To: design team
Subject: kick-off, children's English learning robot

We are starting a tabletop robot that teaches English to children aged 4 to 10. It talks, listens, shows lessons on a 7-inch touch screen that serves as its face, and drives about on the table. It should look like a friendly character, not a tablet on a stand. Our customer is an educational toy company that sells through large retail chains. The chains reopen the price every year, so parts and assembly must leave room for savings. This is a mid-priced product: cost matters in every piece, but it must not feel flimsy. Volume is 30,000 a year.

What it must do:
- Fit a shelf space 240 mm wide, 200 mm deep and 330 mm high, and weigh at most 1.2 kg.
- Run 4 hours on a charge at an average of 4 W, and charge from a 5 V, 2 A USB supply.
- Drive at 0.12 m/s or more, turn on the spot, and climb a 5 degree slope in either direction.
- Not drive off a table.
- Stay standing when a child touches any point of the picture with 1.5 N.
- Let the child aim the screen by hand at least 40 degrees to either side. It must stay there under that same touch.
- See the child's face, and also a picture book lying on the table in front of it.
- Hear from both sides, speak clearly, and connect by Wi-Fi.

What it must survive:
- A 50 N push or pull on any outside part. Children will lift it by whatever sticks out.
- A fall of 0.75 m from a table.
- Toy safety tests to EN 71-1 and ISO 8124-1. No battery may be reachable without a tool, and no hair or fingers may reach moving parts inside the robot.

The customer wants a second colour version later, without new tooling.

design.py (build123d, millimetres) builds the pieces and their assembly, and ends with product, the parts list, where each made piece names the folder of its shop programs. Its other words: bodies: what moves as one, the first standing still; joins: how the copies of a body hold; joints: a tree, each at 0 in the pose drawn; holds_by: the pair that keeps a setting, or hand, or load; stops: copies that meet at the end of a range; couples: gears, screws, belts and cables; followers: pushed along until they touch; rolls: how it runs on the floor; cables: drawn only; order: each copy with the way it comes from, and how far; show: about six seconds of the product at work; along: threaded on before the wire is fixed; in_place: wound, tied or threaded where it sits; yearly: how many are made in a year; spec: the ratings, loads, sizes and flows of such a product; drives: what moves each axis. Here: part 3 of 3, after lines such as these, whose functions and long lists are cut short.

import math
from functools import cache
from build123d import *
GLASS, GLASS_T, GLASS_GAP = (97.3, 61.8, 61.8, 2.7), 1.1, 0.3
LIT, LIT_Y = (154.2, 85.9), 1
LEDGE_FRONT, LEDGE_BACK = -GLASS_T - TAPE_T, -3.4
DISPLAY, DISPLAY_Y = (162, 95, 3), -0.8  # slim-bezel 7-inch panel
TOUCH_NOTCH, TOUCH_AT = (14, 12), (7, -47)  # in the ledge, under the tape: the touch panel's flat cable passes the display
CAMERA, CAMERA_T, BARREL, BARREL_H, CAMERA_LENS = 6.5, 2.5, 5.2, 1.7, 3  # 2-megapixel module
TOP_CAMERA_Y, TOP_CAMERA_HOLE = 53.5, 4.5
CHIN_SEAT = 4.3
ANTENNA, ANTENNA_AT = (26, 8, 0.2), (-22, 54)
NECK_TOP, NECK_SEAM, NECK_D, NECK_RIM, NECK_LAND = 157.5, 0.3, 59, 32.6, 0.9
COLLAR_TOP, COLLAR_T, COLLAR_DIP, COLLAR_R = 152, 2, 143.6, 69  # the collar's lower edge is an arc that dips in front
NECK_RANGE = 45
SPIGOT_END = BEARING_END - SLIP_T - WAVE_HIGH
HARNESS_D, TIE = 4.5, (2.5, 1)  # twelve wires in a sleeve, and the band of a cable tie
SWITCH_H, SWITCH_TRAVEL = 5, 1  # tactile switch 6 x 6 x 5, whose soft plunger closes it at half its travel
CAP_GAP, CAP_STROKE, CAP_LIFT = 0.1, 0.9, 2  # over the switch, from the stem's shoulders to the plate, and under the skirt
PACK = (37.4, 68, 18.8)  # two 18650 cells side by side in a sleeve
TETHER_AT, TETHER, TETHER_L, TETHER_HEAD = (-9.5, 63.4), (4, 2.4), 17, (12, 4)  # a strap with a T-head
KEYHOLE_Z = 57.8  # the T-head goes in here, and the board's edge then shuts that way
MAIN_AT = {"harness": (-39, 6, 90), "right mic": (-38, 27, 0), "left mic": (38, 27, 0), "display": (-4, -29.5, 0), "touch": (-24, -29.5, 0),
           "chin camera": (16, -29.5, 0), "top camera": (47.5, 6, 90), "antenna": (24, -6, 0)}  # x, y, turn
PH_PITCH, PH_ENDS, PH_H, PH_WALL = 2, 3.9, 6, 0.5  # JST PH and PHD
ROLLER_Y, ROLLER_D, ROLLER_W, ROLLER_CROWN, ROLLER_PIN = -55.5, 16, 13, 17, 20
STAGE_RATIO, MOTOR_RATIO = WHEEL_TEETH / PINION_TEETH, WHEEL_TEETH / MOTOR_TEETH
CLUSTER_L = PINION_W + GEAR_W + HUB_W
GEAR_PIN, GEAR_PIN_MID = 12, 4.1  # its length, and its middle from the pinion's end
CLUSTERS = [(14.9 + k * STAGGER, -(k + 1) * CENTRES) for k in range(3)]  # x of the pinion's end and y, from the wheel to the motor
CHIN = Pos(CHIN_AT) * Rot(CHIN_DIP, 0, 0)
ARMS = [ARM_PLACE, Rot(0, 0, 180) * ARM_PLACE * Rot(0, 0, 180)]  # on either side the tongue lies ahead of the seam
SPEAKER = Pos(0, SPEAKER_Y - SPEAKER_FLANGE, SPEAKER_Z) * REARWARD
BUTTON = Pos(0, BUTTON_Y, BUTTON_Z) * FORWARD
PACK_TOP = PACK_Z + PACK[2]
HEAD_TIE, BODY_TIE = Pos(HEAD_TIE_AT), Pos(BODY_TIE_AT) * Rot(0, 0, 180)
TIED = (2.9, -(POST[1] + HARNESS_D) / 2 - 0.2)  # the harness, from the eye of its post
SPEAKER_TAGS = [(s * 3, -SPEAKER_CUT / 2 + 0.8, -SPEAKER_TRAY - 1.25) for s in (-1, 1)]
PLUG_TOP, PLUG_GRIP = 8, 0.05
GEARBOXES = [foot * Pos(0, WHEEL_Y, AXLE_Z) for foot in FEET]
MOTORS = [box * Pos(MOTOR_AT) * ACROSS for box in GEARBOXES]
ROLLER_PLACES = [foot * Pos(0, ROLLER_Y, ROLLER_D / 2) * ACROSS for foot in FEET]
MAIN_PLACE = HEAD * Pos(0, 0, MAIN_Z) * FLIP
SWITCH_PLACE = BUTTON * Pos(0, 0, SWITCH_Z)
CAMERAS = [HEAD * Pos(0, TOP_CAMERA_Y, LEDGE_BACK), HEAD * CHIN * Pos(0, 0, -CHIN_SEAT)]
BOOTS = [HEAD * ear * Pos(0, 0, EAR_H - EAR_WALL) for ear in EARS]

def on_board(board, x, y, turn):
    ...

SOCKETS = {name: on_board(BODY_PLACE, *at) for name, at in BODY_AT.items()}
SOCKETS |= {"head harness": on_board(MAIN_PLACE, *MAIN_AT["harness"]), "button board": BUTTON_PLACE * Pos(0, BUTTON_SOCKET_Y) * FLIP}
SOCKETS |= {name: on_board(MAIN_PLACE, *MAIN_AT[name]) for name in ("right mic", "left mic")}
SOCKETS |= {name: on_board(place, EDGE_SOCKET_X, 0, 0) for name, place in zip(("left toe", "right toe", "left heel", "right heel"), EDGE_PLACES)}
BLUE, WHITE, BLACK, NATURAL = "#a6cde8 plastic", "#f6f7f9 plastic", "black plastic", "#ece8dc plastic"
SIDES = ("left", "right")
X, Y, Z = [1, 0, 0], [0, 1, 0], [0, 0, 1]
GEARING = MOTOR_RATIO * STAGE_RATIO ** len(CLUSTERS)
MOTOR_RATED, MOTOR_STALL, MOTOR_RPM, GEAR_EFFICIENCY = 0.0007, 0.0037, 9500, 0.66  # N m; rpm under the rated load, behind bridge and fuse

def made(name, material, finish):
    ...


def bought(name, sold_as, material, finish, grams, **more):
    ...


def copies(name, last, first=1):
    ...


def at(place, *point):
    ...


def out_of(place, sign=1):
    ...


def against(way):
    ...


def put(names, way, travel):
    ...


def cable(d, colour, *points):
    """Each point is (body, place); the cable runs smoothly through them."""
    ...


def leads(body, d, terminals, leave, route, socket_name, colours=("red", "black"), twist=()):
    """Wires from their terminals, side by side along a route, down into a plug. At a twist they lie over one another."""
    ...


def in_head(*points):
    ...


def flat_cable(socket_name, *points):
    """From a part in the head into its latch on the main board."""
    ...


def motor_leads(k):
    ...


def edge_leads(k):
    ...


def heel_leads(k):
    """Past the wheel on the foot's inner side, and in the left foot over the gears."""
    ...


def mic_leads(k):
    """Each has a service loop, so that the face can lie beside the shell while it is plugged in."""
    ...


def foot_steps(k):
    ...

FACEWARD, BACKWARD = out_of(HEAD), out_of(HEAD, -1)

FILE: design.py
SPEAKER_PARTS = ["Speaker frame-1", "Speaker magnet-1", "Speaker cone-1", "Speaker terminals-1"]
HEAD_PARTS = ["Head shell-1", "Head rim-1", "Face tape-1", "Face glass-1", "Face film-1", "Display-1", "Display frame-1", "Main board-1", "Chin tape-1", "Chin window-1", "Antenna-1",
              "Neck spigot-1", "Neck retainer-1", "Wave washer-1", "Harness tie-1", "Harness socket-2", "Harness plug-2", *copies("Lead socket", 5, 4), *copies("Lead plug", 5, 4),
              *(c for name in ("Ear cap", "Ear screw", "Mic boot", "Microphone", "Camera", "Display pad") for c in copies(name, 2)),
              *(c for name in ("Retainer screw", "Frame screw", "Main board screw") for c in copies(name, 4)), *copies("Neck screw", 3), *copies("Head screw", 6)]
SOLDERED = {"Body board-1": ["Harness socket-1", "Pack socket-1", "Key socket-1", *copies("Lead socket", 3), *copies("Edge socket", 4)],
            "Main board-1": ["Harness socket-2", *copies("Lead socket", 5, 4)], "Button board-1": ["Key socket-2", "Switch body-1"],
            **{f"Edge board-{n}": [f"Edge socket-{n + 4}", f"Edge sensor-{n}"] for n in range(1, 5)}}
PLUGGED = {board: [name.replace("socket", "plug") for name in names if "socket" in name] for board, names in SOLDERED.items()}

product = {
    "name": "Children's English learning robot, a tabletop toy on two driven wheels",
    "yearly": 30000,
    "pieces": {
        **made("Head rim", "ABS", BLUE), **made("Head shell", "ABS", WHITE), **made("Ear cap", "ABS", "#dfe3e8 plastic"),
        **made("Display frame", "ABS", "#e8c23a plastic"), **made("Mic boot", "TPE", "black rubber"),
        **made("Face tape", "foam", "black"), **made("Display pad", "foam", "black"),
        **made("Chin window", "PC", "clear"), **made("Chin tape", "foam", "black"),
        **made("Neck spigot", "PC-ABS", "#9aadba plastic"), **made("Collar", "ABS", BLUE),
        **made("Slip washer", "acetal (POM)", NATURAL), **made("Neck retainer", "acetal (POM)", NATURAL),
        **made("Body front", "ABS", WHITE), **made("Body rear", "ABS", WHITE), **made("Arm", "ABS", BLUE),
        **made("Button cap", "PC", "#a6cde8 translucent plastic"),  # a light-diffusing grade, which the lamps glow through
        **made("Button ring", "ABS", BLUE), **made("Button plate", "ABS", WHITE), **made("Port plug", "TPU", "#f6f7f9 rubber"),
        **made("Battery clamp", "ABS V0", BLACK), **made("Battery pad", "foam", "black"), **made("Speaker gasket", "foam", "black"),
        **made("Left foot", "ABS", WHITE), **made("Right foot", "ABS", WHITE), **made("Sole", "ABS", BLUE),
        **made("Gear case", "ABS", BLACK), **made("Gear lid", "ABS", BLACK), **made("Roller", "acetal (POM)", BLACK),
        **made("Motor pinion", "acetal (POM)", NATURAL), **made("Cluster gear", "acetal (POM)", NATURAL), **made("Axle gear", "acetal (POM)", NATURAL),
        **made("Axle", "cold-heading steel C10C", "nickel"), **made("Wheel", "ABS", BLACK), **made("Tyre", "TPE", "black rubber"),
        **made("Main board", "FR4", "blue"), **made("Body board", "FR4", "green"), **made("Button board", "FR4", "green"), **made("Edge board", "FR4", "green"),
        **{f"{use} screw": {"bought": "TAPPING 2.6x8"} for use in ("Body", "Arm", "Clamp", "Collar", "Retainer", "Neck", "Head", "Frame", "Ankle", "Sole", "Case", "Speaker", "Button")},
        **{f"{use} screw": {"bought": "TAPPING 2x7"} for use in ("Body board", "Main board", "Ear", "Button board", "Edge board")},
        "Gear pin": {"bought": f"ISO2338 2x{GEAR_PIN}"}, "Roller pin": {"bought": f"ISO2338 2x{ROLLER_PIN}"},
        **bought("Face glass", "capacitive touch panel on toughened glass 1.1 mm, with flat cable", "glass", "clear", 58),
        **bought("Face film", "clear self-adhesive PET splinter film 0.2 mm, cut to the glass", "PET", "clear", 5.7),
        **bought("Harness tie", "cable tie 2.5 x 100", "pa6", NATURAL, 0.15),
        **bought("Display", "7-inch 1024 x 600 IPS LCD panel with LED backlight, 162 x 95 x 3, 1.6 W", "glass and steel", "#9fdcee plastic", 95),
        **bought("Camera", "camera module 2 MP MIPI, 6.5 x 6.5, with flat cable", "plastic", BLACK, 0.5),
        **bought("Antenna", "self-adhesive flexible 2.4 GHz antenna with coaxial lead", "polyimide", "#c8862a plastic", 0.4),
        **bought("Microphone", "omnidirectional electret microphone, 6 mm, with two leads", "aluminium", "aluminium", 0.25),
        **bought("Edge sensor", "reflective infrared sensor TCRT5000, 10.2 x 5.8 x 7", "plastic", BLACK, 0.4),
        **bought("Battery pack", "lithium-ion battery pack 2 x 18650 in parallel, 3.7 V 5.2 Ah, with protection board and thermistor", "lithium-ion cells in a PVC sleeve", "#2f6fc0 plastic", 98),
        **bought("Wave washer", "wave spring washer for bearing 6202, 34.6 x 29 x 0.3, 30 N", "spring steel", "bright steel", 0.66, flexible=True),
        **bought("Motor", "small brushed DC motor 130, 3.7 V, 13000 rpm, with knurled shaft", "steel", "zinc steel", 16.6),
        **bought("Motor shaft", "small brushed DC motor 130, 3.7 V, 13000 rpm, with knurled shaft", "steel", "steel", 0.27),
        **bought("Motor capacitor", "ceramic suppression capacitor 100 nF 50 V", "ceramic with tinned copper leads", "#c8862a plastic", 0.1),
        **bought("Speaker frame", "full-range loudspeaker 40 x 40 x 18, 4 ohm, 3 W", "zinc steel", "zinc steel", 27),
        **bought("Speaker magnet", "full-range loudspeaker 40 x 40 x 18, 4 ohm, 3 W", "hard ferrite", "black ferrite", 16),
        **bought("Speaker cone", "full-range loudspeaker 40 x 40 x 18, 4 ohm, 3 W", "paper", "black paper", 0.8, flexible=True),
        **bought("Speaker terminals", "full-range loudspeaker 40 x 40 x 18, 4 ohm, 3 W", "tinned brass on fibre board", "tin", 0.38),
        **bought("Switch body", "tactile switch 6 x 6 x 5, surface mount, long travel 1 mm, 3 N", "pa6", BLACK, 0.25),
        **bought("Switch button", "tactile switch 6 x 6 x 5, surface mount, long travel 1 mm, 3 N", "pom", "grey plastic", 0.034),
        **{f"{use} {part}": {"bought": f"JST {series} {part}, {poles}-pole, 2 mm pitch, 2 A", "material": "PA66 with tinned brass contacts", "finish": NATURAL, "grams": 0.07 * poles}
           for use, series, poles in (("Lead", "PH", 2), ("Pack", "PH", 5), ("Edge", "PH", 3), ("Key", "PH", 4), ("Harness", "PHD", 12)) for part in ("socket", "plug")},
    },
    "bodies": {
        "frame": ["Body front-1"],
        "head": HEAD_PARTS,
        "button": ["Button cap-1"],
        "switch": ["Switch button-1"],
        **{f"{side} wheel": [f"{name}-{k + 1}" for name in ("Wheel", "Tyre", "Axle", "Axle gear")] for k, side in enumerate(SIDES)},
        **{f"{side} gear {g + 1}": [f"Cluster gear-{3 * k + g + 1}"] for k, side in enumerate(SIDES) for g in range(3)},
        **{f"{side} rotor": [f"Motor shaft-{k + 1}", f"Motor pinion-{k + 1}"] for k, side in enumerate(SIDES)},
        **{f"roller {k + 1}": [f"Roller-{k + 1}"] for k in range(len(ROLLER_PLACES))},
    },
    "joins": [
        ["Face tape-1", "Head rim-1", "glue"], ["Face glass-1", "Face tape-1", "glue"], ["Face film-1", "Face glass-1", "glue"], ["Chin tape-1", "Head rim-1", "glue"], ["Chin window-1", "Chin tape-1", "glue"],
        ["Antenna-1", "Head rim-1", "glue"], ["Harness tie-1", "Neck spigot-1", "tie"], ["Harness tie-2", "Battery clamp-1", "tie"],
        ["Battery pad-1", "Battery pack-1", "glue"], ["Battery pad-1", "Battery clamp-1", "glue"], ["Speaker gasket-1", "Speaker cone-1", "glue"], ["Port plug-1", "Body rear-1", "press"],
        *([f"{a}-{n}", b.format(n), how] for n in (1, 2) for a, b, how in (
            ("Camera", "Head rim-1", "glue"), ("Display pad", "Display frame-1", "glue"), ("Microphone", "Mic boot-{}", "press"), ("Mic boot", "Ear cap-{}", "press"),
            ("Motor pinion", "Motor shaft-{}", "press"), ("Motor capacitor", "Motor-{}", "solder"),
            ("Wheel", "Axle-{}", "press"), ("Axle gear", "Axle-{}", "press"), ("Tyre", "Wheel-{}", "press"))),
        *([name, board, "solder"] for board, names in SOLDERED.items() for name in names),
        *([name, name.replace("plug", "socket"), "press"] for names in PLUGGED.values() for name in names),  # contacts and a friction lock hold each plug
    ],
    "joints": [
        {"name": "neck", "type": "hinge", "on": "frame", "moves": "head", "at": [0, 0, COLLAR_TOP], "axis": Z, "range": [-NECK_RANGE, NECK_RANGE], "holds_by": ["Wave washer-1", "Slip washer-1"]},
        {"name": "button", "type": "slide", "on": "frame", "moves": "button", "at": at(BUTTON), "axis": Y, "range": [0, CAP_STROKE], "holds_by": "hand"},  # the switch's dome returns it
        {"name": "switch", "type": "slide", "on": "frame", "moves": "switch", "at": at(SWITCH_PLACE, 0, 0, SWITCH_H), "axis": Y, "range": [0, SWITCH_TRAVEL]},
        *({"name": f"{side} wheel", "type": "hinge", "on": "frame", "moves": f"{side} wheel", "at": at(GEARBOXES[k]), "axis": X} for k, side in enumerate(SIDES)),
        *({"name": f"{side} gear {g + 1}", "type": "hinge", "on": "frame", "moves": f"{side} gear {g + 1}", "at": at(GEARBOXES[k], x + CLUSTER_L / 2, y, 0), "axis": X}
          for k, side in enumerate(SIDES) for g, (x, y) in enumerate(CLUSTERS)),
        *({"name": f"{side} rotor", "type": "hinge", "on": "frame", "moves": f"{side} rotor", "at": at(MOTORS[k]), "axis": X} for k, side in enumerate(SIDES)),
        *({"name": f"roller {k + 1}", "type": "hinge", "on": "frame", "moves": f"roller {k + 1}", "at": at(place), "axis": X} for k, place in enumerate(ROLLER_PLACES)),
    ],
    "stops": [*({"joint": "neck", "at": s * NECK_RANGE, "between": ["Neck spigot-1", "Collar-1"]} for s in (-1, 1)),
              {"joint": "button", "at": 0, "between": ["Button cap-1", "Button ring-1"]}, {"joint": "button", "at": CAP_STROKE, "between": ["Button cap-1", "Button plate-1"]}],
    "followers": [{"joint": "switch", "between": ["Switch button-1", "Button cap-1"], "toward": -1}],
    "couples": [couple for k, side in enumerate(SIDES) for couple in (
        {"follows": f"{side} gear 1", "drive": f"{side} wheel", "ratio": -STAGE_RATIO, "between": [f"Cluster gear-{3 * k + 1}", f"Axle gear-{k + 1}"]},
        *({"follows": f"{side} gear {g + 1}", "drive": f"{side} gear {g}", "ratio": -STAGE_RATIO, "between": [f"Cluster gear-{3 * k + g + 1}", f"Cluster gear-{3 * k + g}"]} for g in (1, 2)),
        {"follows": f"{side} rotor", "drive": f"{side} gear 3", "ratio": -MOTOR_RATIO, "between": [f"Motor pinion-{k + 1}", f"Cluster gear-{3 * k + 3}"]})],
    "drives": [{"joint": f"{side} wheel", "by": [f"Motor-{k + 1}", f"Motor shaft-{k + 1}"], "rated": round(MOTOR_RATED * GEARING * GEAR_EFFICIENCY, 3),
                "peak": round(0.7 * MOTOR_STALL * GEARING * GEAR_EFFICIENCY, 2), "speed": round(6 * MOTOR_RPM / GEARING), "brake": False} for k, side in enumerate(SIDES)],
    "rolls": {"along": against(Y), "wheels": [["left wheel", "Tyre-1"], ["right wheel", "Tyre-2"], ["roller 1", "Roller-1"], ["roller 2", "Roller-2"]]},

    # Rails
    #   5 V, 2 A: micro-USB socket on the body board; feeds a switching charger with a power path, which runs the robot first and gives the pack the rest.
    #     It watches the pack's thermistor, and ends the charge by current and by timer. The motor bridges sleep while it is plugged in.
    #     The processor module only senses it: its charger-select pin is grounded.
    #   3.0 to 4.2 V, 2 A running and 4 A as both motors start: battery pack, through its own protection, a plug with two 2 A contacts a pole
    #     and the thermistor, a 3 A resettable fuse and the charger's power path; feeds bridges, amplifier and harness.
    #   3.8 V, 2 A: buck-boost converter on the main board, which holds the processor module's supply down to 2.5 V at its input.
    #   3.3 V, 0.3 A: one regulator for the drive controller on the body board, one for display and touch on the main board.
    #   1.8 V, 0.2 A: a regulator on the main board, for cameras, display and touch; the module's own 1.8 V pin feeds only pull-ups.
    #   2.85 V, 0.1 A: from the processor module, for the cameras. 9.6 V, 0.15 A: backlight converter.
    # Loads and inputs
    #   Left and right motor: a DRV8837 bridge each (1.8 A; 0.43 A rated, 1.2 A at a stall) and a 0.5 A resettable fuse; a pair of wires through each ankle.
    #   Edge sensors in toes and heels: drive controller, which shorts both motors when either sensor at the leading end loses the table,
    #     or any of the four in a turn on the spot;
    #     three wires from each, through the ankle.
    #   Loudspeaker: class-D amplifier on the body board; a pair of wires. Power button and its lamps: drive controller; four wires.
    #   Display, touch and two cameras: processor module; flat cables. Microphones: processor module; a pair each. Antenna: coaxial lead.
    #   Harness through the neck: supply, serial link, power key, audio and USB. The card holder lies beside the module, inside the head.
    #   Stop: the bridges sleep unless the drive controller wakes them; a press on the button or a lost command ends that. No brakes, encoders or fans.
    "cables": [
        cable(HARNESS_D, "black", *(("frame", at(SOCKETS["harness"], 0, 0, PLUG_TOP + up)) for up in (0, 2)), *(("frame", at(BODY_TIE, *TIED, z)) for z in (-2, 0, 3)),
              ("frame", (12, 2, 104)), ("frame", (1, -1, SPIGOT_END - 10)), ("frame", (0, 0, SPIGOT_END)), ("head", (0, 3, NECK_TOP)), *(("head", at(HEAD_TIE, *TIED, z)) for z in (-2, 0, 3)),
              *(("head", p) for p in in_head((-10, -36, -50), (-38, -20, -56), (-48, 8, -56), (-26, 26, -62), (6, 22, -66), (32, 10, -58), (39, 6, -42))),
              *(("head", at(SOCKETS["head harness"], 0, 0, PLUG_TOP + up)) for up in (4, 0))),
        *(wire for k in range(2) for wires in (motor_leads, edge_leads, heel_leads, mic_leads) for wire in wires(k)),
        *leads("frame", 1.3, [(k * PH_PITCH, 7 - PACK[1] / 2, PACK_TOP) for k in range(-2, 3)], (0, 0, 6), [(-3, -25, 66), (-5, -18, 74)], "battery", ("red", "black", "white", "black", "red")),
        *leads("frame", 1.1, [at(SPEAKER, *tag) for tag in SPEAKER_TAGS], (0, 0, 3), [(-14, 24, 124), (-32, 10, 116), (-38, -6, 100), (-36, 12, 88), (-29, 30, 80)], "speaker"),
        *leads("frame", 1, [at(SOCKETS["button board"], (k - 1.5) * PH_PITCH, 0, PLUG_TOP) for k in range(4)], (0, 5, 0), [(5, -5, 80)], "button", ("red", "yellow", "white", "black"),
               twist=[(2, -11, 89)]),  # pin to pin, with half a twist
        flat_cable("display", (4, -40, LEDGE_BACK - DISPLAY[2]), (4, -40.5, -10), (4, -42, -15)),
        flat_cable("touch", *((TOUCH_AT[0], y, z) for y, z in ((LIT_Y - LIT[1] / 2 + 0.6, -GLASS_T), (-42.3, -2.3), (-45, -2.6), (-49.3, -2.7), (-51.3, -5), (-52, -11))), (16, -50, -17), (23, -43, -19)),
        flat_cable("chin camera", at(CHIN, 0, 0, -CHIN_SEAT - CAMERA_T), at(CHIN, 0, 0, -CHIN_SEAT - CAMERA_T - 4), (-9, -53, -17), (-16, -44, -18)),
        flat_cable("top camera", (0, TOP_CAMERA_Y, LEDGE_BACK - CAMERA_T), (0, TOP_CAMERA_Y, -12), (-22, 46, -17), (-54, 40, -18), (-64, 18, -18)),
        cable(1.1, "grey", *(("head", p) for p in in_head((*ANTENNA_AT, LEDGE_BACK - ANTENNA[2]), (*ANTENNA_AT, -12), (-23, 44, -22), (-24, 12, -24))),
              ("head", at(on_board(MAIN_PLACE, *MAIN_AT["antenna"]), 0, 0, 1.5))),
    ],
    "order": [  # each plug comes on its lead; the service loops of harness, microphones and speaker let the two halves lie side by side for that
        *foot_steps(0), *foot_steps(1),
        {"group": "main board", "steps": [{"put": ["Main board-1"]}, put(SOLDERED["Main board-1"], BACKWARD, 10)]},
        {"group": "body board", "steps": [{"put": ["Body board-1"]}, put(SOLDERED["Body board-1"], Z, 10)]},
        {"group": "button board", "steps": [{"put": ["Button board-1"]}, put(["Switch body-1", "Switch button-1"], against(Y), 10), put("Key socket-2", Y, 10)]},
        {"group": "frame", "steps": [{"put": ["Display frame-1"]}, put(copies("Display pad", 2), FACEWARD, 5)]},
        *({"group": f"ear {k + 1}", "steps": [{"put": [f"Mic boot-{k + 1}"]}, put(f"Microphone-{k + 1}", out_of(boot, -1), 6), put(f"Ear cap-{k + 1}", out_of(boot), 12)]} for k, boot in enumerate(BOOTS)),
        {"group": "shell", "steps": [  # the harness is threaded through the spigot before it is tied
            {"put": ["Head shell-1"]}, *(step for k, boot in enumerate(BOOTS) for step in (put(f"@ear {k + 1}", out_of(boot), 15), put(f"Ear screw-{k + 1}", out_of(boot, -1), 12))),
            put("Neck spigot-1", against(Z), 40), put(copies("Neck screw", 3), Z, 150), {"put": ["Harness tie-1"], "in_place": "tied"}]},
        {"group": "face", "steps": [  # the glass is bonded first, while its flat cable has the whole window to pass
            {"put": ["Head rim-1"]}, put("Face tape-1", FACEWARD, 8), put("Face glass-1", FACEWARD, 8), put("Face film-1", FACEWARD, 8), *(put(f"Chin {name}-1", out_of(CAMERAS[1]), 6) for name in ("tape", "window")),
            put("Camera-2", out_of(CAMERAS[1], -1), 14), put(["Camera-1", "Antenna-1", "Display-1"], BACKWARD, 25),
            put("@frame", BACKWARD, 20), put(copies("Frame screw", 4), BACKWARD, 15), put("@main board", BACKWARD, 10), put(copies("Main board screw", 4), BACKWARD, 12),
            put(PLUGGED["Main board-1"], BACKWARD, 12)]},
        {"group": "head", "steps": [  # the collar's bore and both washers are greased
            {"put": ["@shell"]}, put("@face", FACEWARD, 25), put(copies("Head screw", 6), BACKWARD, 70),
            *(put(name, against(Z), 50) for name in ("Collar-1", "Slip washer-1", "Wave washer-1", "Neck retainer-1", copies("Retainer screw", 4)))]},
        {"group": "battery", "steps": [{"put": ["Battery clamp-1"]}, put("Battery pad-1", against(Z), 15), put("Battery pack-1", against(Z), 15)]},
        {"group": "speaker", "steps": [{"put": SPEAKER_PARTS}, put("Speaker gasket-1", Y, 5)]},
        {"group": "back", "steps": [
            {"put": ["Body rear-1"]}, put("@speaker", against(Y), 50), put(copies("Speaker screw", 4), against(Y), 50),
            {"put": ["Port plug-1"], "path": [[0, TETHER_L - 3, 0], [0, 0, KEYHOLE_Z - TETHER_AT[1]], [0, 12, 0]]}]},
        {"put": ["Body front-1"]}, put("Button ring-1", Y, 65), put("Button cap-1", Y, 65), put("Button plate-1", Y, 50), put(copies("Button screw", 2), Y, 50),
        put("@button board", Y, 50), put(copies("Button board screw", 2), Y, 50),
        *(put(f"Arm-{k + 1}", out_of(place), 20) for k, place in enumerate(ARMS)), put(copies("Arm screw", 2), Y, 15),
        put("@left foot", Y, 90), put("@right foot", Y, 90), put(copies("Ankle screw", 4), Y, 80),
        put("@battery", Y, 90), put(copies("Clamp screw", 2), Y, 90),
        {"put": ["@body board"], "path": [[0, 0, 30], [0, 70, 0]]}, put(copies("Body board screw", 4), Z, 15),
        put("@head", Y, 80), put(copies("Collar screw", 4), Y, 60),
        put(PLUGGED["Button board-1"], Y, 10), {"put": PLUGGED["Body board-1"], "path": [[0, 0, 28], [0, 75, 0]]}, {"put": ["Harness tie-2"], "in_place": "tied"},
        put("@back", Y, 90), put(copies("Body screw", 6), Y, 55),
    ],
    "show": [
        {"move": {"button": CAP_STROKE}, "seconds": 0.3}, {"move": {"button": 0}, "seconds": 0.2}, {"light": True, "seconds": 0.4},
        {"move": {"roll": 180}, "seconds": 1.3}, {"move": {"neck": 40}, "seconds": 0.8}, {"move": {"neck": -40}, "seconds": 1.2},
        {"move": {"neck": 0}, "seconds": 0.7}, {"move": {"roll": 0}, "seconds": 1.3},
    ],
    "spec": {
        "size": [214, None, 297],
        "grams": 1020,
        "volts": 3.7, "watts": 4, "run_hours": 4, "use": "toy",
    },
}
